**Two-servo walking insect robot for school loan sets**

**Who and why**
- A firm lends class sets of small robots to schools, where pupils aged 10 and over program them.
- The robots are held, poked and bent every day. The firm wants a walker whose working parts can be seen, and which is quickly put right between loans.

**What it must do**
- Walk forwards, back away and steer on smooth desks and floors, indoors and dry, without scratching them.
- Cover 1 m in 2 minutes or less.
- Stand by itself with the power off.
- Notice a wall ahead, from touching its foremost point out to 200 mm.
- Walk for 20 minutes on one charge, even if handled roughly.
- Stop both joints at one pull or press.

**Ratings on the lesson sheet**
- Two servos, one 3.7 V lithium cell.
- 0.115 N m peak at each joint.

**Limits**
- Fits a 200 mm cube compartment in any stance of its walk.
- 70 g at most.
- No hard or sharp part of the robot may press on the cell.
- A leg damaged in class must be put right with simple hand tools.

**Must fit**
- Classroom laptops, by USB leads with a mini-B plug.
- The loan kit's USB charger, which takes a two-way cell plug of 2 mm pitch. The charger is not carried.

**Volume and cost**
- 3,000 a year.
- Works cost of 30 euros at most, tooling included.

**The maker**
- A small maker of electronic teaching models, with bench assembly.
- Mould tools must open in one straight line, with no slides.
- No loose wires are soldered or spliced at final assembly.

# The design

## What the walk asks for

I allow 60 g, which is 0.59 N. The hard cases are the whole weight on one foot, a pupil holding a foot while the servo pushes, and a poke at the head.

Two joints have to do two different things: lift a foot and push the body. If both leg pairs yaw, nothing lifts. If both roll, nothing pushes. So the front pair rolls about a fore-and-aft shaft and the rear pair yaws about an upright one. Rolling puts most of the weight on one front foot and the rear foot across from it. That rear foot then swings back and pushes. Four feet on the floor keep it standing without power, so it needs no balance control.

## The servos are the body

The usual layout is a plate with both servos screwed to it. A 75 x 30 x 2 mm ABS plate weighs about 5 g, which the mass limit would allow. It still adds a piece, screws and labour, and the servo cases are already stiff boxes. The cost aim decides it: the two servos are stuck end to lid and strapped together.

The front servo stands on end with its shaft forward, 67 mm above the floor. The rear one lies behind it with its shaft down. The rear servo's forward ear tucks under the front servo and sets its height. With the shaft up instead, in the same space, the rear horn would be about 74 mm above the floor. Shaft down it is 35 mm, and the flat lid faces up to carry the controller.

A 3 mm foam pad joins the servos and a 3.6 mm cable tie runs lengthwise round both.

## Enough torque from a 9 g servo

A 9 g servo rated 0.15 N m at 4.8 V gives 0.15 x 3.7 / 4.8, or just over 0.115 N m, on the cell. I count on a third of that steadily, 0.038 N m.

- **Front roll:** the whole weight on one foot, 47 mm from the shaft, asks 0.59 x 0.047 = 0.028 N m.
- **Rear yaw:** about two thirds of the weight, at a friction of 1 and a 68 mm radius, asks 0.39 x 0.068 = 0.027 N m.

The output gear runs in a plain bore, and the horn has no outer support. Any play there shows at the feet.

The walk uses 10° of roll and 20° of yaw each way, with each move eased over 0.5 s. That roll sets the front feet 2 x 47 x sin 10° = 16 mm apart in height.

## Legs that can be bent back

Moulded legs would need a tool for each pair, and a bent one could not be set straight with pliers. Each pair is therefore one stainless 304 wire, bent toe to toe on a wire former.

The worst lever is at the rear, 62.7 mm from the wire's root to the foot. The whole weight there gives 0.59 x 62.7 = 37 N mm. On 1 mm wire (section modulus 0.098 mm³) that is 380 MPa. On 0.8 mm wire it is about 740 MPa, above the 700 MPa yield of half-hard stock, so I take 1 mm. Half hard still bends with pliers. The tightest bends have one wire diameter of radius inside.

The front feet stand 94 mm apart, the rear feet 121 mm, and the pairs are 126 mm apart with the rear legs centred.

## Getting a finished wire into its horn

A wire with all its bends cannot be threaded through a hole. The horn is moulded with two slots of 1.1 mm, open to the arms' edge. The wire goes in sideways and a hot punch closes the lips over it. The wire folds into a V behind the horn and comes down again on the front, so it bears on both faces.

One acetal moulding serves both pairs, which saves a tool. Its slots, holes and spline all run along the shaft, so a two-plate mould makes it. The rubber feet also come from a two-plate mould. Their 0.6 mm bore stretches over the 1 mm wire and is not glued so far.

## A head that sees past its own feet

Bump switches would not notice a wall at 200 mm. An infrared distance sensor for 40 to 300 mm does. Its face sits 48 mm behind the front of the feet, so a wall touching the feet is still in range. A longer-range type that starts at 100 mm would be blind there.

The holder is 1 mm ABS sheet, laser-cut and folded warm, which needs no mould. Its weakest section is the 10.8 mm tongue at the fold. A push equal to the robot's weight gives 0.59 x 36 / 1.8 = 12 MPa. About 2 N would bring it to some 40 MPa, near what ABS bears. A poke can pass that, so the neck stays open until its sheet is thicker or tougher.

Two 1.8 mm cable ties hold the sensor by its ears. Their uncut tails are the insect's feelers, so one bought piece does two jobs.

## Where the cell can hang

The rear horn turns below the body and the plugs stand on top, so the cell hangs on the left side, on edge. With its cover it weighs 18 g, sits 16 mm out and moves the centre of mass about 5 mm to the left.

Both servos stalled draw 1.1 A and the 5 V booster 0.06 A. A 600 mAh cell lasts 0.6 / 1.16 = 0.52 h, or 31 minutes. A 300 mAh cell would give 15 minutes and miss the target.

The controller's header pins point down beside the cell. A seat pad holds the cell out from the servo, and a cell pad puts 3 mm of foam between the pouch and the pins. Two ties go round the pack. All four foam pads are die-cut from one 3 mm adhesive sheet.

On a bare pouch both nylon ties, and the head of one, would press on its outer side. A cover goes under them, over that side and both long edges. It is folded warm from the head holder's 1 mm ABS sheet, lined with 1 mm foam, and the two weigh 2.2 g.

## Plugs instead of a harness

The controller is an 18 x 43.2 mm board with a mini-B socket at its rear end. It has a block of 3 x 3 pins for both servo plugs and the cell's ready-made lead. Supply is the middle pin, so a plug turned round does not reverse it. The servos run straight from the cell. The processor and sensor have 5 V from the booster. USB cannot reach the cell or the servos.

Heat-shrink binds the three plugs together. No cable crosses a joint.

## Building and mending

1. Join the servos with the pad, then the strap.
2. Tie on the head holder.
3. Add the board, then the cell on its two pads, slide the lined cover over it, and close the pack ties.
4. Push on the plugs and shrink the sleeve.
5. Plug in the sensor in the hand, to spare the neck, and tie it on.
6. Press on each finished leg set and drive its screw.
7. Plug in the cell.

A worn leg set comes off with that one screw. Changing a servo is slower: the straps are cut and the sleeve is slit.

## Check against the brief

- **Compartment:** met, in a 200 mm cube. About 170 mm long at the worst rear-leg angle, 150 mm wide over the feelers and 170 mm high over the sensor lead, or up to 180 mm when a lowered front foot lifts the body.
- **Mass:** met at an estimated 60 g of the 70 g allowed, 46 g of it in bought pieces.
- **Ratings:** two servos and one 3.7 V cell, met. The 0.115 N m, scaled from 4.8 V with under 1% to spare, must be measured on the cell; if it falls short, a stronger servo is needed.
- **20 minutes:** met by calculation, 31 minutes with both servos stalled.
- **1 m in 2 minutes:** to be tested. I expect about 30 mm per 2 s stride, or 67 s.
- **Steering and backing:** to be tested. Both are done by the program, which must keep to the eased moves, as faster ones can throw the robot over.
- **Standing unpowered:** met on four feet, with the front pair level: the centre of mass is 5 mm off the middle, the feet 47 mm or more. Stopped in mid-step it rests on three, to be tested.
- **Noticing a wall:** met, 48 to 248 mm from the sensor, within its 40 to 300 mm. It looks out 112 mm above the floor and misses low things.
- **Grip without scratches:** rubber feet, to be tested.
- **Stop:** met by pulling the cell plug. There is no switch.
- **Cell protection:** met. Foam keeps the pins off the pouch. On its outer side and long edges, 1 mm of ABS and 1 mm of foam hold both pack ties 2 mm off it and spread a knock. The ties must not be drawn so tight that the foam goes flat. Its two short ends are open, with no part of the robot against them.
- **Leg repair:** met with pliers and a screwdriver.
- **Parts in view, quick repair:** the first is met by translucent servo cases and bare legs. A servo change must still be timed.
- **USB and charger:** met for the charger, by the cell's two-way plug. The mini-B socket opens to the rear, beside the cell's plug and under loose leads, so room for the grip of a USB plug is to be tested.
- **Volume and tooling:** two small two-plate moulds suit 3,000 a year. No loose wire is soldered or spliced.
- **Cost:** not costed. Pieces, labour and moulds must be summed against 30 euros before release. The missing chassis, the shared horn, the wire legs and the cable ties serve it.

The main weakness is a held foot. A stalled rear servo pushes there with 0.115 / 0.068 = 1.7 N, and 1.1 N already bends the leg for good. A 1.2 mm wire would still come close to yield, and would be twice as stiff to trim. The brief allows damage that hand tools mend; how many bends the wire stands is to be tested. A hard pull, estimated at 8 to 9 N and still to be tested, takes a foot off its wire. That bares a steel end in a pupil's hands. As cut it would be sharp, so the wire former rounds both ends of each wire to a 0.3 mm radius. A bared end can still hurt an eye, so this hazard stays open: the foot needs a firmer hold, such as glue.

design.py (build123d, millimetres) builds the pieces and their assembly, and ends with product, the parts list, where each made piece names the folder of its shop programs. Its other words: bodies: what moves as one, the first standing still; joins: how the copies of a body hold; joints: a tree, each at 0 in the pose drawn; flexible: thin and springy; couples: gears, screws, belts and cables; cables: drawn only; order: each copy with the way it comes from, and how far; show: about six seconds of the product at work; set: formed after fitting; in_place: wound, tied or threaded where it sits; yearly: how many are made in a year; spec: the ratings, loads, sizes and flows of such a product; drives: what moves each axis. Part 1 of 2:

FILE: design.py
"""Two-servo walking insect. It faces -y; y = 0 is the back of the front servo's ears, and the cell hangs on its left (+x)."""

from math import acos, atan2, cos, hypot, pi, radians, sin, tan

from build123d import *


SHAFT_Z = 67  # floor to the front shaft
REAR_YAW = -14
SERVO_TURN = 180

# Micro servo. Own frame: the ears' underside on z = 0, the output on the z axis, the lead at +x.
SERVO_L, SERVO_W, SERVO_R = 22.8, 12.2, 0.6
SERVO_UP, SERVO_DOWN = 6.8, 15.9  # top and bottom, from the ears' underside
SERVO_NEAR = 6.1  # output to the nearer end
SERVO_FAR = SERVO_L - SERVO_NEAR
SERVO_MID = SERVO_NEAR - SERVO_L / 2
EARS_L, EAR_T, EAR_PITCH, EAR_HOLE, EAR_SLIT = 32.3, 2.5, 27.8, 2, 1
EAR_RING, EAR_DIMPLE, EAR_DIMPLE_PITCH, EAR_SINK = 3.6, 1.6, 7.6, 0.3  # sunk in the ears' upper face
COLLAR_D, PIN_DOME_D, COLLAR_TOP = 11.8, 5, 10.8
SPLINE_D, SPLINE_TEETH, SPLINE_DEPTH, SPLINE_TOP = 4.8, 21, 0.25, 13.8  # standard 21-tooth micro spline
WALL, DECK_T, LID_H, SEAM = 0.8, 1, 3.4, 0.15
POST_D, POST_IN = 2, 1.3  # screw posts in the four corners
CASE_SCREW_D, CASE_SCREW_L, CASE_SCREW_HEAD, CASE_SCREW_SINK, POST_THREAD = 1, 18, 1.8, 0.7, 4
LEAD_WIRE, LEAD_Z = 1.1, -14.5  # three-wire ribbon and its exit
MOTOR_D, MOTOR_FLATS, MOTOR_L, MOTOR_BUSH, MOTOR_SHAFT = 10, 8, 11.5, 3.6, 1
POT_D, POT_H, POT_SHAFT, POT_SHAFT_TOP = 9, 3.5, 1.4, 8.5  # 5 kilohm
HUB_IN_DECK, LUG_RADIUS, LUG_SIZE, LUG_SWING = 2, 3.8, (0.8, 1.2, 0.6), 105  # second gear's hub; the stop lug and its track
GEAR_PIN_D, GEAR_PIN_TOP, RUN = 1.2, 10.2, 0.06  # RUN is the play of every plain bearing
DRIVER_Z, DRIVER_T, CHIP_X, PASSIVES_X = -13.8, 0.7, -2, -9
MOTOR_TAGS, POT_LEG_X, POT_LEGS, LEAD_PAD_X, LEAD_PAD_L = 6.4, 3, 2, 2.6, 1.6  # what is soldered to the driver
# Four meshes from the motor out: module, teeth of the pinion, teeth of the wheel; 261 : 1 in all
MESHES = [(0.2, 9, 47), (0.25, 10, 38), (0.3, 8, 32), (0.4, 7, 23)]
PRESSURE, SHIFT, ADDENDUM, DEDENDUM, BACKLASH = 20, 0.5, 0.8, 1.1, 0.12  # the last four in modules
WHEEL_Z = [(0.6, 1.6), (2, 3.2), (3.7, 5.2), (5.7, 9)]  # the four wheels' faces
PIN_X = -MESHES[3][0] * sum(MESHES[3][1:]) / 2
MOTOR_X = PIN_X - MESHES[0][0] * sum(MESHES[0][1:]) / 2
POSTS = [(SERVO_MID + i * (SERVO_L / 2 - POST_IN), j * (SERVO_W / 2 - POST_IN)) for i in (-1, 1) for j in (-1, 1)]

# Horn, one moulding for both pairs. Own frame: the outer face on z = 0, the long arms along x.
HORN_FACE, HORN_T, HUB_D, HUB_H = 15, 1.5, 7, 3.8
ARM_L, ARM_ROOT, ARM_TIP = 17, 6.6, 4.4
STUB_L, STUB_W, STUB_BLEND = 8.5, 4.2, 0.6  # the short arms
HORN_HOLE, HORN_HOLE_FIRST, HORN_HOLE_PITCH, HORN_HOLES = 1, 4.5, 2, 6
# A finished wire cannot be threaded, so its two holes are moulded open to the arms' edge. A hot punch then presses two lips into each slot and shuts it on the wire.
SLOT_W, LIP_W, LIP_LEAD = 1.1, 1.1, 0.4
HORN_SCREW_D, HORN_SCREW_L, HORN_SCREW_HEAD, HORN_SCREW_SINK = 2, 5, 3.2, 0.4  # forms its own thread, 2.1 diameters long, and so locks itself
PILOT_D, PILOT_DEPTH = 1.6, 4.8  # its hole in the output

# Leg wires, in their horn's frame. Each comes finished from the wire former and lies in two holes: it arches out of them and comes down on both faces.
WIRE_D, WIRE_TEMPER = 1, "drawn half hard, yield 700 MPa or more"  # walking asks 380 MPa at the root; pliers still trim the stance
WIRE_END_R = 0.3  # both ends are rounded, as a hard pull can bare them
ROOT_R, FOLD_R, KNEE_R = 1.5, 2, 3  # radii on the centre line: one diameter inside at the least
ROOT_X = HORN_HOLE_FIRST + HORN_HOLE_PITCH  # second hole from the middle
FOLD_Y = -7.5  # tip of the V behind the horn, on the side where the robot's weight presses it against the horn
ANKLE = 0.5  # the last bend, above the foot
# Corners' heights over the horn's faces: the V's tip and its arch behind (it lies on the short arm; the outer arch and the hip
FRONT_CLINCH = (0.25, 1.8, 2.1, -0.05)
REAR_CLINCH = (0.25, 1.8, 1.8, 0.5)
# shaft to hip; the thigh's sweep and length; the shin's splay from plumb and the sweep of that splay; the foot's lean
FRONT_LEG = (12, 47, 43, 11, 63, 11)
REAR_LEG = (15, 45, 45, 27, 0, 6)

# Foot
SOLE_D, SOLE_T, SOLE_R, STEM_D, FOOT_H = 7, 2, 0.4, 3, 9
FOOT_BORE, FOOT_BORE_DEPTH = 0.6, 6

# Head holder; heights are from the front shaft
SHEET_T, SHEET_R = 1, 1
HEAD_W, HEAD_H, HEAD_Z, NECK_W, NECK_Z = 52, 21, 45.5, 21, 9.6
SADDLE_END, FLAP_Z = 9.5, -3.5
SADDLE_W = SERVO_W + 0.6  # between the flaps, with room for the folds' scatter; the saddle tie draws them in
TONGUE_W, RELIEF_R = SADDLE_W - 2 * SHEET_R, 1  # as wide as the saddle is flat; round reliefs take the notch out of its corners

# Distance sensor. Own frame: its back on z = 0, the socket at +y.
SENSOR_W, SENSOR_H, SENSOR_BASE = 29.5, 13, 6.3
BARREL_H, BARREL_TOP, HOOD_H, HOOD_TOP = 8.4, 11.5, 7.2, 13.5
EMITTER_W, DETECTOR_W, HOOD_IN, LENS_D, LENS_X = 7.5, 16.3, 0.7, 5.6, (-8.5, 10.3)
WELL_W, WELL_DEPTH = 7, 1  # square well round the detector's lens
LENS_Z, SENSOR_WALL, PH_WALL, PH_DEPTH = 11, 1, 0.6, 4.5
SENSOR_PITCH, SENSOR_HOLE, SENSOR_EAR_D, SENSOR_EAR_T = 37, 3.2, 7.5, 1.5
SENSOR_PCB_Z, SENSOR_PCB_T, TAB_W, TAB_TOP = 2.1, 1.2, 10.1, 11.5
PH_W, PH_T, PH_LOW, PH_TOP, PH_PITCH, PH_PROUD = 7.9, 4.8, 5, 11, 2, 2  # JST PH, three ways
PH_Z = SENSOR_PCB_Z + SENSOR_PCB_T + PH_T / 2

# Cable ties: width, thickness, and the head's length, width and height
STRAP, WHITE_TIE, BLUE_TIE = (3.6, 1, 5.4, 5.8, 4), (2.5, 0.9, 4.5, 4.2, 3.6), (1.8, 0.8, 3.6, 3.4, 3.2)
STRAP_Z, EAR_TIE_Z, SADDLE_TIE_Y, SERVO_TIE_Y, PACK_TIE_Y = -11.5, 8.9, 2.9, 11.8, (24.5, 43)
STRAP_HEAD_X, SERVO_TIE_HEAD_X, PACK_HEAD_Z, HIDDEN_HEAD_Z, PACK_BEND_R = 3.4, 1.5, -15, -7, 2
FEELER_WAY, FEELER_CURLS = 26, [(20, 11), (32, 11)]  # the tail leaves 26 degrees off straight ahead and curls outward: lengths and angles
FEELER_TIP, FEELER_SKEW, FEELER_PITCH = (18, 5), 3.5, 1.5  # its tapered end; it leaves the head a little askew, and the loop leans in its hole

# Foam pads with adhesive on both faces: length, width and thickness
FOAM_T, FOAM_R = 3, 0.5
JOINT_PAD, BOARD_PAD = (12, 15, FOAM_T), (12, 18, FOAM_T)  # all are drawn as cut, though the ties squeeze them a little
PAD_NOTCH = (7, 7)  # in the board pad's rear edge, round the tails of the port pins
SEAT_PAD, SEAT_Z = (22, 9.5, FOAM_T), -18.3  # lies flat on the rear servo's side under the strap, and leaves the header pins free
CELL_PAD = (38, 24, FOAM_T)  # lies on it and against the board's edge: 3 mm of foam between the pins and the cell
REAR_Y = SERVO_DOWN + FOAM_T + SERVO_FAR  # the rear shaft
REAR_END = REAR_Y + SERVO_NEAR
REAR_TOP = SERVO_DOWN - SERVO_FAR  # the rear servo's upturned lid, from the front shaft

# Controller, Nano format. Own frame: underside on z = 0, USB at +y.
BOARD_W, BOARD_L, BOARD_T, BOARD_Y = 18, 43.2, 1.6, 38.8
BOARD_Z = REAR_TOP + FOAM_T
PITCH, ROW_PINS, ROW_X, PIN_HOLE = 2.54, 15, 7.62, 1  # 2.54 mm pin headers
PIN_SIDE, PIN_OUT, PIN_TAIL, BAR_H = 0.64, 6, 3, 2.5
ICSP_Y, PORTS_Y = -18.9, -1.27  # the programming header, and the block of ports on which three plugs stand
PORTS = ["front", "rear", "cell"]  # from the front: ground, supply and pulses; the cell's has ground on both sides, so that it cannot be reversed
SENSOR_PORT_Y = 5 * PITCH  # A0, 5 V and ground in the right row
CORNER_X, CORNER_Y, CORNER_HOLE = 7.3, 19.9, 1.3
USB_SOCKET, USB_WALL, USB_DEPTH, USB_PROUD = (7.7, 9.2, 3.9), 0.4, 6.5, 1  # mini-B; its mouth stands a little past the board's end
BRIDGE_TOP = BOARD_Z + BOARD_T + 1.8  # the highest chip under the pack ties
GRIP = 0.04  # header bars and plugs are this tight

# Cell 752540. Own frame: as it hangs, from its inner face, its front end and its middle.
CELL_T, CELL_H, CELL_L, CELL_R, CELL_TAPE = 7.5, 25, 42, 2, 8
CELL_X, CELL_Y, CELL_Z = SERVO_W / 2 + SEAT_PAD[2] + CELL_PAD[2], 10, -10
CELL_SEAM, CELL_WRAP = 0.3, 3.5  # edge of the pouch's folded seal, above and below; how far the front tape comes round
RIB_PITCH, RIB_W, RIB_H, RIBS = 1.8, 0.7, 0.15, 12  # filaments of the tape on both ends
LINING_T = 1  # foam between the cell and its cover, which is folded from the head holder's sheet
COVER_R, COVER_OUT = CELL_R + LINING_T + SHEET_T, RIB_H + LINING_T + SHEET_T  # the cover's outer corners, and how far it stands out from the cell
PLUG_W, PLUG_T, PLUG_L, PLUG_PITCH, NOSE_L = 4.4, 3, 9, 2, 3  # two-way 2 mm cell plug
MATE_W, MATE_T, MATE_L, MATE_R = 5.6, 4.2, 7, 1.2  # its keyed socket, on a ready-made pigtail
PLUG_AT, PLUG_WAY = (19, 68, -8), (-5, -3, 7)

# Every lead ends in a standard three-way plug of 2.54 pitch, pushed on the controller's pins. Own frame: its mouth on z = 0.
JR_PLUG, JR_BEVEL, JR_CELL, JR_WINDOW = (7.9, 2.5, 14), 0.6, (1.6, 1.6, 2), (1.6, 0.6, 2.5)  # cells for the wires, windows over the contacts' lances
POWER_D, SENSOR_WIRE = 1.4, 1.3

# Heat-shrink sleeves. The larger binds the three plugs on the ports into one block, and bends their leads forward.
SHRINK_WALL = 0.5
SLEEVE_D, SLEEVE_END, SLEEVE_FOOT, SLEEVE_CUFF = 12, 9, 2, 6  # it starts 2 above the plugs' mouths, and is round from 6 below their tops
SLEEVE_R, SLEEVE_BEND, SLEEVE_NOSE, SLEEVE_TURN = 7, 90, 12, -15
COIL_TURNS, COIL_PITCH, COIL_FOOT, COIL_SLANT, COIL_SLACK = 3, 3.4, 4.5, 0.3, 0.6  # spare lead wound loosely round it, and over the wires that run down its back
LANE_FIRST, LANE_STEP = 120, 12.5  # those wires' places round it, in degrees from its left side
# The smaller guards the sensor's lead where it turns down past the board's rear corner.
BOOT_AT, BOOT_TURN, BOOT_D, BOOT_END, BOOT_ARM, BOOT_R, BOOT_LEG = (16, 57, 3.5), -60, 6.4, 4, 7, 4.5, 7

LOW = (Align.CENTER, Align.CENTER, Align.MIN)
HIGH = (Align.CENTER, Align.CENTER, Align.MAX)


def polar(radius, angle):
    return Vector(radius * cos(angle), radius * sin(angle))


# ---------------------------------------------------------------- servo


def case_outline(inset=0):
    """The case seen along the shaft; with an inset, the room between its walls and posts."""
    with BuildSketch() as outline:
        with Locations((SERVO_MID, 0)):
            if inset:
                Rectangle(SERVO_L - 2 * inset, SERVO_W - 2 * inset)
            else:
                RectangleRounded(SERVO_L, SERVO_W, SERVO_R)
        if inset:
            with Locations(*POSTS):
                Circle(POST_D / 2, mode=Mode.SUBTRACT)
    return outline.sketch.faces().sort_by(SortBy.AREA)[-1]


def teeth(module, count, shift, first):
    """Involute teeth, the first at this angle."""
    pitch, alpha = module * count / 2, radians(PRESSURE)
    base, root, tip = pitch * cos(alpha), pitch + module * (shift - DEDENDUM), pitch + module * (shift + ADDENDUM)
    thick = (pi / 2 + 2 * shift * tan(alpha) - BACKLASH / 2) / count + tan(alpha) - alpha
    radii = [max(base, root), (max(base, root) + tip) / 2, tip]
    flank = [(r, thick - tan(acos(base / r)) + acos(base / r)) for r in radii]
    with BuildSketch() as wheel:
        with BuildLine():
            for k in range(count):
                at, step = radians(first) + 2 * pi * k / count, 2 * pi / count
                rising, falling = ([polar(r, at + side * half) for r, half in flank] for side in (-1, 1))
                ThreePointArc(*rising)
                Line(rising[2], falling[2])
                ThreePointArc(*falling[::-1])
                gap = [polar(root, at + flank[0][1]), polar(root, at + step - flank[0][1])]
                Polyline(*([falling[0], *gap, polar(base, at + step - flank[0][1])] if root < base else gap))
        make_face()
    return wheel.sketch


def pinion_teeth(stage, toward):
    module, count, _ = MESHES[stage]
    return teeth(module, count, SHIFT, toward)


def wheel_teeth(stage, toward):
    module, _, count = MESHES[stage]
    return teeth(module, count, -SHIFT, toward + 180 / count)


def spline_outline(play=0):
    step = pi / SPLINE_TEETH
    with BuildSketch() as spline:
        Polygon(*[polar(SPLINE_D / 2 + play - SPLINE_DEPTH * (k % 2), k * step) for k in range(2 * SPLINE_TEETH)], align=None)
    return spline.sketch


def make_servo_cover():
    with BuildPart() as cover:
        extrude(case_outline(), amount=SERVO_UP)
        chamfer(cover.faces().sort_by(Axis.Z)[-1].edges(), SEAM)
        with BuildSketch():
            with Locations((SERVO_MID, 0)):
                RectangleRounded(EARS_L, SERVO_W, SERVO_R)
                with GridLocations(EAR_PITCH, 0, 2, 1):
                    Circle(EAR_HOLE / 2, mode=Mode.SUBTRACT)
                with GridLocations(EARS_L, 0, 2, 1):
                    Rectangle(EARS_L - EAR_PITCH, EAR_SLIT, mode=Mode.SUBTRACT)
        extrude(amount=EAR_T)
        with BuildSketch(Plane.XY.offset(EAR_T)), Locations((SERVO_MID, 0)), GridLocations(EAR_PITCH, 0, 2, 1):
            Circle(EAR_RING / 2)
            with GridLocations(0, EAR_DIMPLE_PITCH, 1, 2):
                Circle(EAR_DIMPLE / 2)
        extrude(amount=-EAR_SINK, mode=Mode.SUBTRACT)
        with BuildSketch(Plane.XY.offset(SERVO_UP)):
            Circle(COLLAR_D / 2)
            with Locations((PIN_X, 0)):
                Circle(PIN_DOME_D / 2)
        extrude(amount=COLLAR_TOP - SERVO_UP)
        fillet(cover.faces().sort_by(Axis.Z)[-1].edges(), 0.3)
        with BuildSketch(Plane.XY.offset(COLLAR_TOP)):  # sunk ring on the collar
            Circle(COLLAR_D / 2 - 1.1)
            Circle(HUB_D / 2, mode=Mode.SUBTRACT)
        extrude(amount=-0.25, mode=Mode.SUBTRACT)
        extrude(case_outline(WALL), amount=SERVO_UP - WALL, mode=Mode.SUBTRACT)
        with BuildSketch():  # room for the output gear and the third gear's pinion
            Circle(COLLAR_D / 2 - WALL)
            with Locations((PIN_X, 0)):
                Circle(PIN_DOME_D / 2 - 0.4)
        extrude(amount=WHEEL_Z[3][1] + 0.1, mode=Mode.SUBTRACT)
        with BuildSketch(Plane.XY.offset(WHEEL_Z[3][1])):  # track of the stop lug, 5 degrees past each end of the travel
            Circle(LUG_RADIUS + LUG_SIZE[0])
            Polygon((0, 0), polar(SERVO_L, radians(LUG_SWING)), (-SERVO_L, 0), polar(SERVO_L, radians(-LUG_SWING)), align=None, mode=Mode.SUBTRACT)
            Circle(LUG_RADIUS - LUG_SIZE[0], mode=Mode.SUBTRACT)
        extrude(amount=WALL, mode=Mode.SUBTRACT)
        Cylinder((SPLINE_D + RUN) / 2, COLLAR_TOP, align=LOW, mode=Mode.SUBTRACT)
        with Locations((PIN_X, 0)):
            Cylinder(GEAR_PIN_D / 2, GEAR_PIN_TOP, align=LOW, mode=Mode.SUBTRACT)
        with Locations(*POSTS):
            Cylinder(CASE_SCREW_D / 2, POST_THREAD, align=LOW, mode=Mode.SUBTRACT)
    return cover.part


def make_servo_case():
    depth = SERVO_DOWN - LID_H
    with BuildPart() as case:
        extrude(case_outline(), amount=-depth)
        chamfer(case.edges().filter_by(Plane.XY), SEAM)
        extrude(Pos(0, 0, -DECK_T) * case_outline(WALL), amount=-depth, mode=Mode.SUBTRACT)
        with BuildSketch(Plane.XY.offset(-DECK_T)):  # the potentiometer's nest and the gear pin's boss
            Circle(POT_D / 2 + 0.6)
            with Locations((PIN_X, 0)):
                Circle(GEAR_PIN_D + 0.2)
            Circle(POT_D / 2, mode=Mode.SUBTRACT)
        extrude(amount=-POT_H)
        with Locations((PIN_X, 0)):
            Cylinder(GEAR_PIN_D / 2, POT_H, align=HIGH, mode=Mode.SUBTRACT)
        with Locations((MOTOR_X, 0)):
            Cylinder(MOTOR_BUSH / 2, DECK_T, align=HIGH, mode=Mode.SUBTRACT)
        Cylinder((HUB_IN_DECK + RUN) / 2, DECK_T, align=HIGH, mode=Mode.SUBTRACT)
        with Locations(*POSTS):
            Hole(CASE_SCREW_D / 2 + 0.05)
    return case.part


def make_servo_lid():
    with BuildPart() as lid:
        extrude(Pos(0, 0, -SERVO_DOWN) * case_outline(), amount=LID_H)
        chamfer(lid.edges().filter_by(Plane.XY), SEAM)
        extrude(Pos(0, 0, WALL - SERVO_DOWN) * case_outline(WALL), amount=LID_H, mode=Mode.SUBTRACT)
        with Locations((SERVO_NEAR, 0, WALL - SERVO_DOWN)):  # notch for the lead
            Box(2 * WALL + 0.2, 3 * LEAD_WIRE + 0.5, LID_H, align=LOW, mode=Mode.SUBTRACT)
        with Locations(*[Location((x, y, -SERVO_DOWN), (180, 0, 0)) for x, y in POSTS]):
            CounterBoreHole(CASE_SCREW_D / 2 + 0.05, CASE_SCREW_HEAD / 2 + 0.05, CASE_SCREW_SINK)
    return lid.part


def cross_screw(d, length, head, high):
    """A pan-head screw with a cross recess; its bearing face is z = 0."""
    with BuildPart() as screw:
        Cylinder(head / 2, high, align=LOW)
        fillet(screw.edges().sort_by(Axis.Z)[-1], high / 2)
        Cylinder(d / 2, length, align=HIGH)
        chamfer(screw.edges().sort_by(Axis.Z)[0], d / 8)
        with BuildSketch(Plane.XY.offset(high)):
            Rectangle(0.6 * head, 0.15 * head)
            Rectangle(0.15 * head, 0.6 * head)
        extrude(amount=-0.7 * high, mode=Mode.SUBTRACT)
    return screw.part


def make_servo_screw():
    return cross_screw(CASE_SCREW_D, CASE_SCREW_L, CASE_SCREW_HEAD, 0.6)


def make_servo_motor():
    with BuildPart() as motor:
        with BuildSketch(Plane.XY.offset(-DECK_T)):
            Circle(MOTOR_D / 2)
            Rectangle(MOTOR_FLATS, MOTOR_D, mode=Mode.INTERSECT)
        extrude(amount=-MOTOR_L)
        chamfer(motor.edges().filter_by(Plane.XY), 0.3)
        Cylinder(MOTOR_BUSH / 2, DECK_T, align=HIGH)
        Cylinder((MOTOR_SHAFT + RUN) / 2, MOTOR_L, align=HIGH, mode=Mode.SUBTRACT)
        with Locations((0, 0, -DECK_T - MOTOR_L)), GridLocations(0, MOTOR_TAGS, 1, 2):  # two tags, soldered to the driver
            Box(1.2, 0.3, -DECK_T - MOTOR_L - DRIVER_Z - DRIVER_T, align=HIGH)
    return motor.part


def make_motor_pinion():
    with BuildPart() as pinion:
        extrude(Pos(0, 0, 0.1) * pinion_teeth(0, 0), amount=WHEEL_Z[1][0])
        with Locations((0, 0, 0.1)):
            Cylinder(MOTOR_SHAFT / 2, MOTOR_L, align=HIGH)
    return pinion.part


def compound_gear(stage, driver, hub, foot, top, bore):
    """The wheel of one mesh under the pinion of the next; driver is the direction in which its own pinion stands."""
    low, high = WHEEL_Z[stage]
    with BuildPart() as gear:
        extrude(Pos(0, 0, low) * wheel_teeth(stage, driver), amount=high - low)
        extrude(Pos(0, 0, high) * pinion_teeth(stage + 1, 180 * (stage == 1)), amount=top - high)
        with Locations((0, 0, foot)):
            Cylinder(hub / 2, low - foot, align=LOW)
        Hole((bore + RUN) / 2)
    return gear.part


def make_first_gear():
    return compound_gear(0, 180, 2.4, 0.05, WHEEL_Z[2][0] - 0.3, GEAR_PIN_D)


def make_second_gear():
    return compound_gear(1, 180, HUB_IN_DECK, 0.05 - DECK_T, WHEEL_Z[3][0] - 0.1, POT_SHAFT)


def make_third_gear():
    return compound_gear(2, 0, 2, WHEEL_Z[2][0] - 0.25, WHEEL_Z[3][1], GEAR_PIN_D)


def pot_shaft_end():
    with BuildSketch() as end:  # a flat keys it to the output gear
        Circle(POT_SHAFT / 2)
        with Locations((POT_SHAFT - 0.3, 0)):
            Rectangle(POT_SHAFT, POT_SHAFT, mode=Mode.SUBTRACT)
    return end.sketch


def make_output_gear():
    low, high = WHEEL_Z[3]
    with BuildPart() as gear:
        extrude(Pos(0, 0, low) * wheel_teeth(3, 180), amount=high - low)
        with Locations((0, 0, high)):
            Cylinder(SPLINE_D / 2, COLLAR_TOP + 0.2 - high, align=LOW)
        extrude(Pos(0, 0, SPLINE_TOP) * spline_outline(), amount=COLLAR_TOP - SPLINE_TOP)
        with Locations((LUG_RADIUS, 0, high)):
            Box(*LUG_SIZE, align=LOW)
        extrude(Pos(0, 0, low) * pot_shaft_end(), amount=POT_SHAFT_TOP - low, mode=Mode.SUBTRACT)
        with Locations((0, 0, SPLINE_TOP)):
            Hole(PILOT_D / 2, PILOT_DEPTH)
    return gear.part


def make_gear_pin():
    with BuildPart() as pin:
        with Locations((0, 0, -POT_H)):
            Cylinder(GEAR_PIN_D / 2, GEAR_PIN_TOP + POT_H, align=LOW)
        chamfer(pin.edges().filter_by(GeomType.CIRCLE), 0.15)
    return pin.part


def make_potentiometer():
    with BuildPart() as pot:
        with Locations((0, 0, -DECK_T)):
            Cylinder(POT_D / 2, POT_H, align=HIGH)
            Hole((POT_SHAFT + RUN) / 2, POT_H - 0.5)
        with Locations((POT_LEG_X, 0, -DECK_T - POT_H)), GridLocations(0, POT_LEGS, 1, 3):  # both ends of the track and the wiper, soldered to the driver
            Box(0.3, 0.8, -DECK_T - POT_H - DRIVER_Z - DRIVER_T, align=HIGH)
    return pot.part


def make_potentiometer_shaft():
    with BuildPart() as shaft:
        with Locations((0, 0, WHEEL_Z[3][0])):
            Cylinder(POT_SHAFT / 2, WHEEL_Z[3][0] + DECK_T + POT_H - 0.6, align=HIGH)
        extrude(Pos(0, 0, WHEEL_Z[3][0]) * pot_shaft_end(), amount=POT_SHAFT_TOP - WHEEL_Z[3][0])
    return shaft.part


def make_servo_driver():
    with BuildPart() as driver:
        extrude(Pos(0, 0, DRIVER_Z) * case_outline(WALL), amount=DRIVER_T)
        with Locations((CHIP_X, 0, DRIVER_Z)):  # position controller with its bridge
            Box(5, 4, 1.1, align=HIGH)
            with GridLocations(1.27, 5, 4, 2):
                Box(0.4, 1, 0.6, align=HIGH)
        with Locations((PASSIVES_X, 0, DRIVER_Z)):  # capacitors and resistors
            with GridLocations(3, 3, 2, 2):
                Box(1.6, 0.8, 0.7, align=HIGH)
        with Locations((LEAD_PAD_X, 0, DRIVER_Z)):  # solder pads of the lead
            with GridLocations(0, LEAD_WIRE, 1, 3):
                Box(LEAD_PAD_L, 0.9, LEAD_WIRE, align=HIGH)
    return driver.part


# ---------------------------------------------------------------- horns, legs and feet


def make_cross_horn():
    reach = ARM_L - ARM_TIP / 2
    with BuildPart() as horn:
        with BuildSketch() as arms:
            Polygon((reach, -ARM_TIP / 2), (reach, ARM_TIP / 2), (0, ARM_ROOT / 2), (-reach, ARM_TIP / 2), (-reach, -ARM_TIP / 2), (0, -ARM_ROOT / 2), align=None)
            with GridLocations(2 * reach, 0, 2, 1):
                Circle(ARM_TIP / 2)
            SlotOverall(2 * STUB_L, STUB_W, rotation=90)
            fillet(arms.vertices().sort_by_distance((0, 0))[:4], STUB_BLEND)
            for k in range(HORN_HOLES):
                radius = HORN_HOLE_FIRST + k * HORN_HOLE_PITCH
                with PolarLocations(radius, 4 if radius + HORN_HOLE < STUB_L else 2):
                    Circle(HORN_HOLE / 2, mode=Mode.SUBTRACT)
        extrude(amount=-HORN_T)
        Cylinder(HUB_D / 2, HUB_H, align=HIGH)
        extrude(Pos(0, 0, SPLINE_TOP - HORN_FACE) * Rot(0, 0, 90) * spline_outline(0.02), amount=-HUB_H, mode=Mode.SUBTRACT)
        with Locations((0, 0, -HUB_H)):  # lead-in to the spline
            Cone(SPLINE_D / 2 + 0.2, SPLINE_D / 2 - 0.3, 0.5, align=LOW, mode=Mode.SUBTRACT)
        CounterBoreHole(HORN_SCREW_D / 2 + 0.1, HORN_SCREW_HEAD / 2 + 0.2, HORN_SCREW_SINK)
    return horn.part


def moulded_horn():
    """The horn before it is staked: the wire's holes are open to the edge, between lips that hold what will fill the slots."""
    edge = ARM_ROOT / 2 - (ARM_ROOT - ARM_TIP) * ROOT_X / (2 * ARM_L - ARM_TIP)
    lip = (SLOT_W * edge - pi * HORN_HOLE ** 2 / 8 + LIP_LEAD ** 2) / (2 * LIP_W)
    with BuildPart() as horn:
        add(make_cross_horn())
        with BuildSketch(), Locations((-ROOT_X, -edge - lip), (ROOT_X, -edge - lip)):
            Rectangle(SLOT_W + 2 * LIP_W, lip + LIP_W, align=(Align.CENTER, Align.MIN))
        extrude(amount=-HORN_T)
        with BuildSketch():
            with Locations((-ROOT_X, -edge - lip), (ROOT_X, -edge - lip)):
                Rectangle(SLOT_W, edge + lip, align=(Align.CENTER, Align.MIN))
                RegularPolygon(SLOT_W / 2 + LIP_LEAD, 4)
        extrude(amount=-HORN_T, mode=Mode.SUBTRACT)
    return horn.part


def make_horn_screw():
    return cross_screw(HORN_SCREW_D, HORN_SCREW_L, HORN_SCREW_HEAD, 1.1)


def leg_path(leg, clinch, ahead, down, height):
    """Corners of one wire from toe to toe, and their radii. The thigh is swept toward ahead; height is the horn's above the floor."""
    (hip, sweep, thigh, splay, toe_sweep, lean), (fold, behind, arch, touch), down = leg, clinch, Vector(down)
    out, toe_out = (Vector(cos(radians(a)), 0, 0) + Vector(ahead) * sin(radians(a)) for a in (sweep, toe_sweep))
    shin, stem = (down * cos(radians(a)) + toe_out * sin(radians(a)) for a in (splay, lean))
    knee = Vector(hip, 0, WIRE_D / 2) + out * thigh
    sole = (SOLE_D / 2 - SOLE_R) * sin(radians(lean)) + SOLE_R * (1 - cos(radians(lean)))  # the foot stands on its rim
    ankle = knee + shin * ((height - knee.dot(down) - sole - (FOOT_H + ANKLE) * stem.dot(down)) / shin.dot(down))
    toe = ankle + stem * (ANKLE + FOOT_BORE_DEPTH)
    bends = [(Vector(ROOT_X, 0, -HORN_T - behind), ROOT_R), (Vector(ROOT_X, 0, arch), ROOT_R), (Vector(hip, 0, touch), KNEE_R), (knee, KNEE_R)]
    if lean != splay:
        bends.append((ankle, FOLD_R))
    half, radii = [corner for corner, _ in bends] + [toe], [radius for _, radius in bends]
    return [Vector(-p.X, p.Y, p.Z) for p in half[::-1]] + [Vector(0, FOLD_Y, -HORN_T - fold)] + half, radii[::-1] + [FOLD_R] + radii


FRONT_PATH = leg_path(FRONT_LEG, FRONT_CLINCH, (0, 0, 1), (0, -1, 0), SHAFT_Z)
REAR_PATH = leg_path(REAR_LEG, REAR_CLINCH, (0, 1, 0), (0, 0, 1), SHAFT_Z - SERVO_FAR - HORN_FACE)


def bent_wire(corners, radii):
    with BuildPart() as wire:
        with BuildLine() as path:
            at = corners[0]
            for before, corner, after, radius in zip(corners, corners[1:], corners[2:], radii):
                into, onward = (corner - before).normalized(), (after - corner).normalized()
                lead = radius * tan(radians(into.get_angle(onward)) / 2)
                Line(at, corner - into * lead)
                at = corner + onward * lead
                TangentArc(corner - into * lead, at, tangent=into)
            Line(at, corners[-1])
        with BuildSketch(Plane(corners[0], z_dir=corners[1] - corners[0])):
            Circle(WIRE_D / 2)
        sweep(path=path.line)
        fillet([wire.faces().sort_by_distance(end)[0].edges()[0] for end in (corners[0], corners[-1])], WIRE_END_R)
    return wire.part


def make_front_legs():
    return bent_wire(*FRONT_PATH)


def make_rear_legs():
    return bent_wire(*REAR_PATH)


def make_foot():
    with BuildPart() as foot:
        with BuildSketch(Plane.XZ) as half:
            Polygon((0, 0), (SOLE_D / 2, 0), (SOLE_D / 2, SOLE_T), (STEM_D / 2, SOLE_T), (STEM_D / 2 - 0.1, FOOT_H), (0, FOOT_H), align=None)
            fillet(half.vertices().filter_by(lambda v: v.X > 0), SOLE_R)
        revolve(axis=Axis.Z)
        with Locations((0, 0, FOOT_H)):
            CounterSinkHole(FOOT_BORE / 2, FOOT_BORE / 2 + 0.3, FOOT_BORE_DEPTH, 90)
    return foot.part


# ---------------------------------------------------------------- head


def make_head_holder():
    """One sheet: the head and neck stand behind the servo's ear; the saddle is folded back on the servo, and its flaps down."""
    bend = SHEET_R + SHEET_T
    seat = SERVO_NEAR + bend  # where the neck starts to bend
    with BuildPart() as holder:
        with BuildSketch(Plane.XZ):
            with Locations((0, HEAD_Z)):
                Rectangle(HEAD_W, HEAD_H)
            with Locations((0, NECK_Z)):
                Rectangle(NECK_W, HEAD_Z - NECK_Z, align=(Align.CENTER, Align.MIN))
            with Locations((0, seat)):
                Rectangle(TONGUE_W, NECK_Z - seat, align=(Align.CENTER, Align.MIN))
            with Locations((0, NECK_Z)), GridLocations(TONGUE_W + 2 * RELIEF_R, 0, 2, 1):
                Circle(RELIEF_R, mode=Mode.SUBTRACT)
            with Locations((-SENSOR_PITCH / 2, HEAD_Z), (SENSOR_PITCH / 2, HEAD_Z)):
                Circle(SENSOR_HOLE / 2, mode=Mode.SUBTRACT)
        extrude(amount=-SHEET_T)
        with BuildSketch(Plane.YZ):
            with Locations((bend, seat)):
                Circle(bend)
                Circle(SHEET_R, mode=Mode.SUBTRACT)
                Rectangle(bend, bend, align=Align.MAX, mode=Mode.INTERSECT)
        extrude(amount=TONGUE_W / 2, both=True)
        with BuildSketch(Plane.XZ.offset(-bend)):
            with Locations((0, FLAP_Z)):
                RectangleRounded(SADDLE_W + 2 * SHEET_T, 2 * (SERVO_NEAR + SHEET_T - FLAP_Z), bend)
                RectangleRounded(SADDLE_W, 2 * (SERVO_NEAR - FLAP_Z), SHEET_R, mode=Mode.SUBTRACT)
                Rectangle(HEAD_W, HEAD_W, align=(Align.CENTER, Align.MAX), mode=Mode.SUBTRACT)
        extrude(amount=bend - SADDLE_END)
    return holder.part


def make_sensor_housing():
    hoods = [(HOOD_IN + (DETECTOR_W - SENSOR_W) / 2, DETECTOR_W), ((SENSOR_W - EMITTER_W) / 2 - HOOD_IN, EMITTER_W)]
    with BuildPart() as housing:
        Box(SENSOR_W, SENSOR_H, SENSOR_BASE, align=LOW)
        Box(SENSOR_W, BARREL_H, BARREL_TOP, align=LOW)
        for x, width in hoods:
            with Locations((x, 0)):
                Box(width, HOOD_H, HOOD_TOP, align=LOW)
        with BuildSketch():
            SlotCenterToCenter(SENSOR_PITCH, SENSOR_EAR_D)
            with GridLocations(SENSOR_PITCH, 0, 2, 1):
                Circle(SENSOR_HOLE / 2, mode=Mode.SUBTRACT)
        extrude(amount=SENSOR_EAR_T)
        Box(SENSOR_W - 2 * SENSOR_WALL, SENSOR_H - 2 * SENSOR_WALL, SENSOR_PCB_Z + SENSOR_PCB_T, align=LOW, mode=Mode.SUBTRACT)  # open back
        with Locations((0, BARREL_H / 2)):  # bay for the socket
            Box(TAB_W, SENSOR_H, SENSOR_BASE, align=(Align.CENTER, Align.MIN, Align.MIN), mode=Mode.SUBTRACT)
        with Locations((hoods[0][0], 0, HOOD_TOP)):  # the detector's sunk window
            Box(DETECTOR_W - 1.4, HOOD_H - 1, 0.3, align=HIGH, mode=Mode.SUBTRACT)
        with Locations((LENS_X[0], 0, HOOD_TOP)):
            Box(WELL_W, HOOD_H - 1, WELL_DEPTH, align=HIGH, mode=Mode.SUBTRACT)
        with Locations(*[(x, 0, HOOD_TOP) for x in LENS_X]):
            CounterBoreHole(LENS_D / 2 - 0.5, LENS_D / 2, HOOD_TOP - LENS_Z)
    return housing.part


def make_sensor_lens():
    with BuildPart() as lens:
        with BuildSketch(Plane.XZ):
            with BuildLine():
                Polyline((LENS_D / 2, 0.8), (LENS_D / 2, 0), (0, 0), (0, 2.2))
                TangentArc((0, 2.2), (LENS_D / 2, 0.8), tangent=(1, 0))
            make_face()
        revolve(axis=Axis.Z)
    return lens.part


def make_sensor_board():
    with BuildPart() as board:
        with BuildSketch(Plane.XY.offset(SENSOR_PCB_Z)):
            Rectangle(SENSOR_W - 2 * SENSOR_WALL, SENSOR_H - 2 * SENSOR_WALL)
            Rectangle(TAB_W, TAB_TOP, align=(Align.CENTER, Align.MIN))
        extrude(amount=SENSOR_PCB_T)
        with Locations(*[(x, 0, SENSOR_PCB_Z + SENSOR_PCB_T) for x in LENS_X]):  # position detector and emitter
            Box(3.4, 2.6, 1.6, align=LOW)
        with Locations((0, 0, SENSOR_PCB_Z)):  # signal chip
            Box(6, 5, 1.4, align=HIGH)
    return board.part


def make_sensor_socket():
    with BuildPart() as socket:
        with Locations((0, PH_TOP, PH_Z)):
            Box(PH_W, PH_TOP - PH_LOW, PH_T, align=(Align.CENTER, Align.MAX, Align.CENTER))
            Box(PH_W - 2 * PH_WALL, 2 * PH_DEPTH, PH_T - 2 * PH_WALL, mode=Mode.SUBTRACT)
        with Locations((0, PH_TOP, PH_Z + PH_T / 2)):  # keyway
            Box(3.4, 2 * PH_DEPTH, 1.4, mode=Mode.SUBTRACT)
        with Locations((0, PH_LOW, PH_Z)):  # relief between its feet
            Box(PH_W - 3, 1.4, PH_T, mode=Mode.SUBTRACT)
    return socket.part


def make_sensor_plug():
    with BuildPart() as plug:
        with Locations((0, PH_TOP, PH_Z)):
            Box(PH_W - 2 * PH_WALL + GRIP, PH_DEPTH, PH_T - 2 * PH_WALL, align=(Align.CENTER, Align.MAX, Align.CENTER))
            Box(PH_W - 0.8, PH_PROUD, PH_T - 2 * PH_WALL, align=(Align.CENTER, Align.MIN, Align.CENTER))
        with Locations((0, PH_TOP, PH_Z + PH_T / 2)):  # key
            Box(3.2, PH_DEPTH, 0.7, align=(Align.CENTER, Align.MAX, Align.MAX))
        with Locations((0, PH_TOP + PH_PROUD, PH_Z)):  # finger flanges
            with GridLocations(PH_W - 0.8, 0, 2, 1):
                Box(0.8, 0.8, PH_T - 0.4, align=(Align.CENTER, Align.MAX, Align.CENTER))
            with GridLocations(PH_PITCH, 0, 3, 1):  # the contacts' cells
                Box(1.5, 2, 1.8, mode=Mode.SUBTRACT)
    return plug.part


# ---------------------------------------------------------------- pads, controller, cell and harness


def pad(length, width, thick, notch=None):
    with BuildPart() as foam:
        with BuildSketch() as outline:
            Rectangle(length, width)
            if notch:
                with Locations((0, width / 2)):
                    Rectangle(*notch, align=(Align.CENTER, Align.MAX), mode=Mode.SUBTRACT)
            fillet(outline.vertices(), FOAM_R)
        extrude(amount=thick)
    return foam.part


def make_joint_pad():
    return pad(*JOINT_PAD)


def make_board_pad():
    return pad(*BOARD_PAD, PAD_NOTCH)


def make_seat_pad():
    return pad(*SEAT_PAD)


def make_cell_pad():
    return pad(*CELL_PAD)


def make_controller():
    with BuildPart() as board:
        with BuildSketch():
            Rectangle(BOARD_W, BOARD_L)
            with GridLocations(2 * ROW_X, PITCH, 2, ROW_PINS):
                Circle(PIN_HOLE / 2, mode=Mode.SUBTRACT)
            with Locations((0, ICSP_Y)), GridLocations(PITCH, PITCH, 3, 2):
                Circle(PIN_HOLE / 2, mode=Mode.SUBTRACT)
            with Locations((0, PORTS_Y)), GridLocations(PITCH, PITCH, 3, len(PORTS)):
                Circle(PIN_HOLE / 2, mode=Mode.SUBTRACT)
            with GridLocations(2 * CORNER_X, 2 * CORNER_Y, 2, 2):
                Circle(CORNER_HOLE / 2, mode=Mode.SUBTRACT)
        extrude(amount=BOARD_T)
    return board.part


def make_usb_socket():
    """Its mouth is at y = 0 and faces +y; it stands on z = 0."""
    width, length, high = USB_SOCKET
    with BuildPart() as socket:
        Box(width, length, high, align=(Align.CENTER, Align.MAX, Align.MIN))
        with Locations((0, 0, high / 2)):
            Box(width - 2 * USB_WALL, 2 * USB_DEPTH, high - 2 * USB_WALL, mode=Mode.SUBTRACT)
        with Locations((0, -USB_DEPTH - 0.5, high / 2)):  # tongue with the contacts
            Box(4, USB_DEPTH - 0.5, 0.8, align=(Align.CENTER, Align.MIN, Align.CENTER))
    return socket.part


def header_pins(across, along):
    with BuildPart() as pins:
        with Locations((0, 0, -PIN_TAIL)), GridLocations(PITCH, PITCH, across, along):
            Box(PIN_SIDE, PIN_SIDE, PIN_TAIL + BAR_H + PIN_OUT, align=LOW)
        chamfer(pins.edges().group_by(Axis.Z)[-1], PIN_SIDE / 4)
    return pins.part


def header_bar(across, along):
    with BuildPart() as bar:
        with BuildSketch():
            Rectangle(across * PITCH, along * PITCH)
            with GridLocations(across * PITCH, PITCH, 2, along - 1):  # where the strip snaps
                Rectangle(PITCH / 4, PITCH / 4, rotation=45, mode=Mode.SUBTRACT)
            with GridLocations(PITCH, PITCH, across, along):
                Rectangle(PIN_SIDE - GRIP, PIN_SIDE - GRIP, mode=Mode.SUBTRACT)
        extrude(amount=BAR_H)
    return bar.part


def make_header_bar():
    return header_bar(1, ROW_PINS)


def make_header_pins():
    return header_pins(1, ROW_PINS)


def make_icsp_bar():
    return header_bar(3, 2)


def make_icsp_pins():
    return header_pins(3, 2)


def make_port_bar():
    return header_bar(3, len(PORTS))


def make_port_pins():
    return header_pins(3, len(PORTS))


def make_servo_plug():
    with BuildPart() as plug:
        with BuildSketch() as outline:
            Rectangle(*JR_PLUG[:2])
            chamfer(outline.vertices().group_by(Axis.Y)[0], JR_BEVEL)
        extrude(amount=JR_PLUG[2])
        with GridLocations(PITCH, 0, 3, 1):
            Box(PIN_SIDE - GRIP, PIN_SIDE - GRIP, PIN_OUT + 0.5, align=LOW, mode=Mode.SUBTRACT)  # the sprung contacts
            Cone(PIN_SIDE * 1.3, PIN_SIDE / 3, PIN_SIDE, align=LOW, mode=Mode.SUBTRACT)
            with Locations((0, 0, JR_PLUG[2])):
                Box(*JR_CELL, align=HIGH, mode=Mode.SUBTRACT)
            with Locations((0, JR_PLUG[1] / 2, JR_PLUG[2] / 2)):
                Box(*JR_WINDOW, mode=Mode.SUBTRACT)
    return plug.part


def make_lead_plug():
    return make_servo_plug()


def make_cell():
    with BuildPart() as cell:
        with BuildSketch(Plane.XZ):
            with Locations((CELL_T / 2, 0)):
                RectangleRounded(CELL_T, CELL_H, CELL_R)
        extrude(amount=CELL_TAPE - CELL_L)
        fillet(cell.faces().sort_by(Axis.Y)[0].edges(), 1.2)
        with Locations(Plane((CELL_T / 2, 0, 0), x_dir=(1, 0, 0), z_dir=(0, -1, 0))), GridLocations(0, RIB_PITCH, 1, RIBS):
            Box(CELL_T - 2.6, RIB_W, 2 * RIB_H)
        with Locations(Plane((CELL_T, 1.2, 0), x_dir=(0, 1, 0), z_dir=(1, 0, 0))), GridLocations(0, RIB_PITCH, 1, RIBS):
            Box(CELL_WRAP, RIB_W, 2 * RIB_H, align=(Align.MIN, Align.CENTER, Align.CENTER))
        with Locations(*[(CELL_T - CELL_R - CELL_SEAM, CELL_WRAP, side * CELL_H / 2) for side in (-1, 1)]):
            Box(CELL_SEAM, CELL_L, 2 * CELL_SEAM, align=(Align.CENTER, Align.MIN, Align.CENTER), mode=Mode.SUBTRACT)
    return cell.part


def make_cell_end():
    """The protection board and the lead's joints, under filament tape."""
    with BuildPart() as end:
        with BuildSketch(Plane.XZ.offset(CELL_TAPE - CELL_L)):
            with Locations((CELL_T / 2, 0)):
                RectangleRounded(CELL_T, CELL_H, CELL_R)
        extrude(amount=-CELL_TAPE)
        fillet(end.faces().sort_by(Axis.Y)[-1].edges(), 0.6)
        with Locations(Plane((CELL_T, CELL_L - CELL_TAPE / 2, 0), x_dir=(0, 1, 0), z_dir=(1, 0, 0))), GridLocations(0, RIB_PITCH, 1, RIBS):
            Box(CELL_TAPE - 1.4, RIB_W, 2 * RIB_H)
        with Locations((CELL_T / 2, CELL_L - CELL_TAPE / 2, CELL_H / 2)), GridLocations(RIB_PITCH, 0, 2, 1):
            Box(RIB_W, CELL_TAPE - 1.4, 2 * RIB_H)
    return end.part


def cell_channel(low, high):
    """A channel over the cell's outer side and long edges, from low to high above the ribs of its tape."""
    with BuildPart() as channel:
        with BuildSketch(Plane.XZ):
            for gap, mode in ((high, Mode.ADD), (low, Mode.SUBTRACT)):
                RectangleRounded(2 * (CELL_T + RIB_H + gap), CELL_H + 2 * (RIB_H + gap), CELL_R + gap, mode=mode)
            Rectangle(CELL_L, CELL_L, align=(Align.MAX, Align.CENTER), mode=Mode.SUBTRACT)
        extrude(amount=-CELL_L)
    return channel.part


def make_cover_lining():
    return cell_channel(0, LINING_T)


def make_cell_cover():
    return cell_channel(LINING_T, LINING_T + SHEET_T)


def plug_nose(tight=0):
    with BuildSketch(Plane.XY.offset(PLUG_L)) as nose:  # keyed by its two bevels
        Rectangle(PLUG_W - 1 - tight, PLUG_T - 1 - tight)
        chamfer(nose.vertices().group_by(Axis.Y)[0], 0.5)
    return nose.sketch


def make_cell_plug():
    with BuildPart() as plug:
        with BuildSketch():
            RectangleRounded(PLUG_W, PLUG_T, 0.4)
        extrude(amount=PLUG_L)
        extrude(plug_nose(), amount=NOSE_L)
        with Locations((0, 0, PLUG_L / 2)), GridLocations(PLUG_PITCH, PLUG_T, 2, 2):  # windows of the contacts' lances
            Box(1, 0.8, 1.6, mode=Mode.SUBTRACT)
    return plug.part


def make_cell_socket():
    with BuildPart() as socket:
        with BuildSketch(Plane.XY.offset(PLUG_L)):
            RectangleRounded(MATE_W, MATE_T, MATE_R)
        extrude(amount=MATE_L)
        fillet(socket.faces().sort_by(Axis.Z)[-1].edges(), 0.6)
        extrude(plug_nose(GRIP), amount=NOSE_L + 0.2, mode=Mode.SUBTRACT)
    return socket.part


def shrunk_elbow(d, radius, bend, nose, shrunk, wall):
    """The solid inside a tube's wall: it leaves the origin upward, bends toward -y and ends in a nose that has shrunk on the wires."""
    with BuildPart() as solid:
        with BuildSketch():
            Circle(d / 2 - wall)
        revolve(axis=Axis((0, -radius, 0), (1, 0, 0)), revolution_arc=bend)
        with Locations(Pos(0, -radius) * Rot(bend, 0, 0) * Pos(0, radius)):
            Cone(d / 2 - wall, shrunk / 2 - wall, nose, align=LOW)
    return solid.part


def make_harness_sleeve():
    block = (JR_PLUG[0] - GRIP, (len(PORTS) - 1) * PITCH + JR_PLUG[1] - GRIP)
    with BuildPart() as sleeve:
        for wall, mode in ((0, Mode.ADD), (SHRINK_WALL, Mode.SUBTRACT)):
            add(shrunk_elbow(SLEEVE_D, SLEEVE_R, SLEEVE_BEND, SLEEVE_NOSE, SLEEVE_END, wall), mode=mode)
            with BuildSketch():
                Circle(SLEEVE_D / 2 - wall)
            extrude(amount=-SLEEVE_CUFF, mode=mode)
        with BuildSketch(Plane.XY.offset(-SLEEVE_CUFF)):  # the shoulder, below which it has shrunk square on the plugs
            Circle(SLEEVE_D / 2)
        extrude(amount=-SHRINK_WALL)
        with BuildSketch(Plane.XY.offset(-SLEEVE_CUFF)):
            RectangleRounded(block[0] + 2 * SHRINK_WALL, block[1] + 2 * SHRINK_WALL, SHRINK_WALL, rotation=-SLEEVE_TURN)
        extrude(amount=SLEEVE_FOOT + SLEEVE_CUFF - JR_PLUG[2])
        with BuildSketch():
            Rectangle(*block, rotation=-SLEEVE_TURN)
        extrude(amount=-JR_PLUG[2], mode=Mode.SUBTRACT)
    return sleeve.part


def make_lead_boot():
    with BuildPart() as boot:
        for wall, mode in ((0, Mode.ADD), (SHRINK_WALL, Mode.SUBTRACT)):
            add(shrunk_elbow(BOOT_D, BOOT_R, 90, BOOT_ARM, BOOT_END, wall), mode=mode)
            Cone(BOOT_END / 2 - wall, BOOT_D / 2 - wall, BOOT_LEG, align=HIGH, mode=mode)
    return boot.part


# ---------------------------------------------------------------- cable ties


def taut(corners, grow=0):
    """The outline that a tight band takes round corners (x, y, radius), anticlockwise."""
    spans = []
    for (xa, ya, ra), (xb, yb, rb) in zip(corners, corners[1:] + corners[:1]):
        out = atan2(yb - ya, xb - xa) - acos((ra - rb) / hypot(xb - xa, yb - ya))
        spans.append((Vector(xa, ya) + polar(ra + grow, out), Vector(xb, yb) + polar(rb + grow, out)))
    with BuildSketch() as outline:
        with BuildLine():
            for (start, end), (onward, _) in zip(spans, spans[1:] + spans[:1]):
                Line(start, end)
                if (onward - end).length > 1e-6:
                    TangentArc(end, onward, tangent=end - start)
        make_face()
    return outline.sketch


def tie(size, corners, seat, way, curls=((0.4, 1),), tip=None, skew=0):
    """A closed tie in the xy plane. Its head stands on seat and points along way (degrees); the tail leaves it in arcs, each a length and an angle."""
    width, thick, head_l, head_w, head_h = size
    out = polar(1, radians(way))
    with BuildPart() as piece:
        extrude(taut(corners, thick) - taut(corners), amount=width / 2, both=True)
        with BuildSketch(Plane(seat, x_dir=(0, 0, 1), z_dir=out)):
            RectangleRounded(head_w, head_l, thick * 0.8)
        extrude(amount=head_h)
        mouth = Plane(Vector(seat) + out * (head_h - thick), x_dir=(0, 0, 1), z_dir=out)
        with Locations(mouth):  # the slot with the pawl
            Box(width + 0.4, 2 * thick, thick, align=LOW, mode=Mode.SUBTRACT)
        at = mouth.offset(-0.1).location * Rot(0, skew, 0)
        for k, (length, angle) in enumerate(curls):
            length += (thick + 0.1) * (k == 0)
            with BuildSketch(Plane(at)):
                Rectangle(width, thick * 0.9)
            centre = at * Pos(0, -length / radians(angle))
            revolve(axis=Axis(centre.position, Plane(at).x_dir * angle), revolution_arc=abs(angle))
            at = centre * Rot(angle, 0, 0) * Pos(0, length / radians(angle))
        if tip:  # an uncut tail keeps its tapered end
            with BuildSketch(Plane(at)):
                Rectangle(width, thick * 0.9)
            with BuildSketch(Plane(at * Rot(tip[1], 0, 0)).offset(tip[0])):
                Rectangle(width / 2, thick * 0.6)
            loft()
    return piece.part


def both_sides(corners):
    """Corners of the +x side from the bottom up, and their mirror images."""
    return corners + [(-x, y, r) for x, y, r in corners[::-1]]


SIDE = SERVO_W / 2
OVER_STRAP = [(SIDE - SERVO_R, SERVO_R - SERVO_FAR, SERVO_R), (SIDE + STRAP[1], STRAP_Z - STRAP[0] / 2, 0), (SIDE + STRAP[1], STRAP_Z + STRAP[0] / 2, 0)]
COVER_SIDE, COVER_FOOT = CELL_X + CELL_T + COVER_OUT, CELL_Z - CELL_H / 2 - COVER_OUT
OVER_PACK = [
    (COVER_SIDE - COVER_R, COVER_FOOT + COVER_R, COVER_R),
    (COVER_SIDE - COVER_R, COVER_FOOT + CELL_H + 2 * COVER_OUT - COVER_R, COVER_R),
    *both_sides([(ROW_X, BRIDGE_TOP - PACK_BEND_R, PACK_BEND_R)]),  # over the chips and the tails of the pins
]


def make_body_strap():
    corners = both_sides([(SIDE - SEAM, SEAM - SERVO_UP, SEAM), (SIDE - SERVO_R, REAR_END - SERVO_R, SERVO_R)])
    return tie(STRAP, corners, (STRAP_HEAD_X, -SERVO_UP), -90, [(0.1, 1)])


def make_ear_tie():
    corners = both_sides([(SIDE, -EAR_T, 0), (SIDE, 0, 0), (TONGUE_W / 2, SHEET_T, 0)])
    return tie(BLUE_TIE, corners, (0, -EAR_T), -90, [(0.1, 1)])


def make_saddle_tie():
    corners = both_sides(OVER_STRAP + [(SADDLE_W / 2 - SHEET_R, SERVO_NEAR - SHEET_R, SHEET_R + SHEET_T)])
    return tie(BLUE_TIE, corners, (-SIDE - STRAP[1], HIDDEN_HEAD_Z), 180)  # its head is on the right side


def make_servo_tie():
    corners = both_sides(OVER_STRAP + [(SIDE - SERVO_R, SERVO_NEAR - SERVO_R, SERVO_R)])
    return tie(WHITE_TIE, corners, (SERVO_TIE_HEAD_X, SERVO_NEAR), 90, [(14, -45)])

def make_front_pack_tie():
    under = -SERVO_FAR - SERVO_UP
    corners = OVER_PACK + [(-SIDE, under, 0), (CELL_X, COVER_FOOT, 0)]
    return tie(WHITE_TIE, corners, (COVER_SIDE, PACK_HEAD_Z), 0, [(3, 1)])


def make_rear_pack_tie():
    corners = OVER_PACK + [(-SIDE - STRAP[1], -SERVO_FAR, 0), (-SIDE, -SERVO_FAR - EAR_T, 0), (CELL_X, COVER_FOOT, 0)]
    return tie(WHITE_TIE, corners, (-ROW_X - WHITE_TIE[1], HIDDEN_HEAD_Z), 187)  # its head is on the right side


def make_feeler():
    bear = SENSOR_PITCH / 2 + ((SENSOR_HOLE / 2) ** 2 - (BLUE_TIE[0] / 2) ** 2) ** 0.5  # where the band's edges meet the hole
    corners = [(bear, -SENSOR_EAR_T, 0), ((SENSOR_PITCH + SENSOR_EAR_D) / 2, -SENSOR_EAR_T, 0), (HEAD_W / 2, 0, 0), (HEAD_W / 2, SHEET_T, 0), (bear, SHEET_T, 0)]
    return tie(BLUE_TIE, corners, (HEAD_W / 2 + 0.9, -0.2), FEELER_WAY - 90, FEELER_CURLS, FEELER_TIP, FEELER_SKEW)


# ---------------------------------------------------------------- places

BODY = Pos(0, 0, SHAFT_Z)
UPRIGHT = Rot(90, 0, 0)  # x stays, y goes up, z goes forward
SERVOS = [
    BODY * Plane((0, 0, 0), x_dir=(0, 0, 1), z_dir=(0, -1, 0)).location,
    BODY * Plane((0, REAR_Y, -SERVO_FAR), x_dir=(0, 1, 0), z_dir=(0, 0, -1)).location,
]
OUTPUT_TURN = [0, -REAR_YAW]  # about each servo's own shaft
HORNS = [servo * Pos(0, 0, HORN_FACE) * Rot(0, 0, turn - 90) for servo, turn in zip(SERVOS, OUTPUT_TURN)]
SENSOR = BODY * Pos(0, 0, HEAD_Z) * UPRIGHT
BOARD = BODY * Pos(0, BOARD_Y, BOARD_Z)
ROWS = [BOARD * Pos(side * ROW_X, 0, 0) * Rot(0, 180, 0) for side in (1, -1)]
ICSP = BOARD * Pos(0, ICSP_Y, BOARD_T)
PORT_BLOCK = BOARD * Pos(0, PORTS_Y, BOARD_T)
SLEEVE = PORT_BLOCK * Pos(0, 0, BAR_H + JR_PLUG[2]) * Rot(0, 0, SLEEVE_TURN)
PLUGS = {name: PORT_BLOCK * Pos(0, (k - 1) * PITCH, BAR_H) for k, name in enumerate(PORTS)}
PLUGS["sensor"] = ROWS[1] * Pos(0, SENSOR_PORT_Y, BAR_H) * Rot(0, 0, 90)
BOOT = BODY * Pos(BOOT_AT) * Rot(0, 0, BOOT_TURN)
ON_SIDE = Plane.YZ.location  # a pad's length goes aft, its thickness to the left
CELL = BODY * Pos(CELL_X, CELL_Y, CELL_Z)
PLUG = BODY * Plane(PLUG_AT, x_dir=Vector(PLUG_WAY).cross(Vector(0, 0, 1)), z_dir=PLUG_WAY).location
SHAFT_X = [MOTOR_X, PIN_X, 0, PIN_X, 0]  # motor, first, second and third gear, output


def geared(shaft):
    """Where this shaft of the train stands in each servo, turned as its output has it."""
    ratio = 1
    for _, pinion, wheel in MESHES[shaft:]:
        ratio *= -wheel / pinion
    return [servo * Pos(SHAFT_X[shaft], 0, 0) * Rot(0, 0, turn * ratio % 360) for servo, turn in zip(SERVOS, OUTPUT_TURN)]


def feet(horn_place, corners):
    ends = [(corners[0], corners[1]), (corners[-1], corners[-2])]
    return [horn_place * Plane(toe, z_dir=knee - toe).location * Pos(0, 0, FOOT_BORE_DEPTH - FOOT_H) for toe, knee in ends]


def spot(place, *point):
    return (place * Pos(*point)).position


def way(place, *direction):
    return spot(place, *direction) - place.position


# ---------------------------------------------------------------- wiring
#
# Cell rail: 3.7 V, 600 mAh, 1.2 A at the peak, through the cell plug and its pigtail to the controller's rear port. The cell's own board guards it.
#   front servo  0.55 A stalled  own driver and potentiometer; its own plug on the front port; pulses from D9
#   rear servo   0.55 A stalled  own driver and potentiometer; its own plug on the middle port; pulses from D10
#   booster      60 mA           on the controller
# 5 V rail: 40 mA, from the booster (steady down to an empty cell), or from USB through a diode.
#   controller   25 mA           processor at 16 MHz, USB bridge and lamps
#   sensor       12 mA           its lead's plug on three pins of the right row: A0 (yellow), 5 V (red) and ground (black)
# USB loads the program and cannot reach the cell, which is unplugged and charged on the kit's USB charger; that is not carried.
# There are no brakes and no switch: pulling the cell plug stops both drives. No cable crosses a joint, and none is cut or spliced.


def cable(d, colour, start, between, end):
    """A wire that leaves start and enters end, each a point and the way out of it, through the points between."""
    points = [start[0], *between, end[0]]
    ways = [start[1], *[(c - b).normalized() * (b - a).length + (b - a).normalized() * (c - b).length for a, b, c in zip(points, points[1:], points[2:])], -end[1]]
    return {"d": d, "finish": f"{colour} plastic", "through": [["body", [round(v, 2) for v in p], [round(v, 3) for v in w.normalized()]] for p, w in zip(points, ways)]}


def along(*points):
    return [spot(BODY, *p) for p in points]


def elbow(place, radius, x, out, *stations):
    """Points along a sleeve, x across and out from its middle: each station is an angle round the bend."""
    return [spot(place * Pos(0, -radius) * Rot(angle, 0, 0), x, radius + out, past) for angle, past in stations]


def into_sleeve(name, k, outside=None):
    """In at the sleeve's mouth and down to contact k of that plug. A wire that comes along the outside turns about first."""
    lane = Vector(k * PITCH, (PORTS.index(name) - 1) * PITCH).rotate(Axis.Z, -SLEEVE_TURN)
    mouth = lane * 0.7
    half = (Vector(outside) - mouth) / 2 if outside else None
    about = [(mouth + half * (1 + cos(a)), SLEEVE_BEND, SLEEVE_NOSE + half.length * sin(a)) for a in (0, pi / 4, pi / 2, 3 * pi / 4) if outside]
    inside = [(mouth, SLEEVE_BEND, SLEEVE_NOSE), *[(lane, SLEEVE_BEND * step / 3, 0) for step in (3, 2, 1, 0)]]
    return [elbow(SLEEVE, SLEEVE_R, at.X, at.Y, (angle, past))[0] for at, angle, past in about + inside]


def down_back(lane, *angles):
    """Along the outside of the sleeve's bend, and down its back under the coil."""
    x, out, _ = polar((SLEEVE_D + POWER_D) / 2, radians(LANE_FIRST + lane * LANE_STEP))
    return elbow(SLEEVE, SLEEVE_R, x, out, *[(angle, 0) for angle in angles], (0, 0), (0, -5))
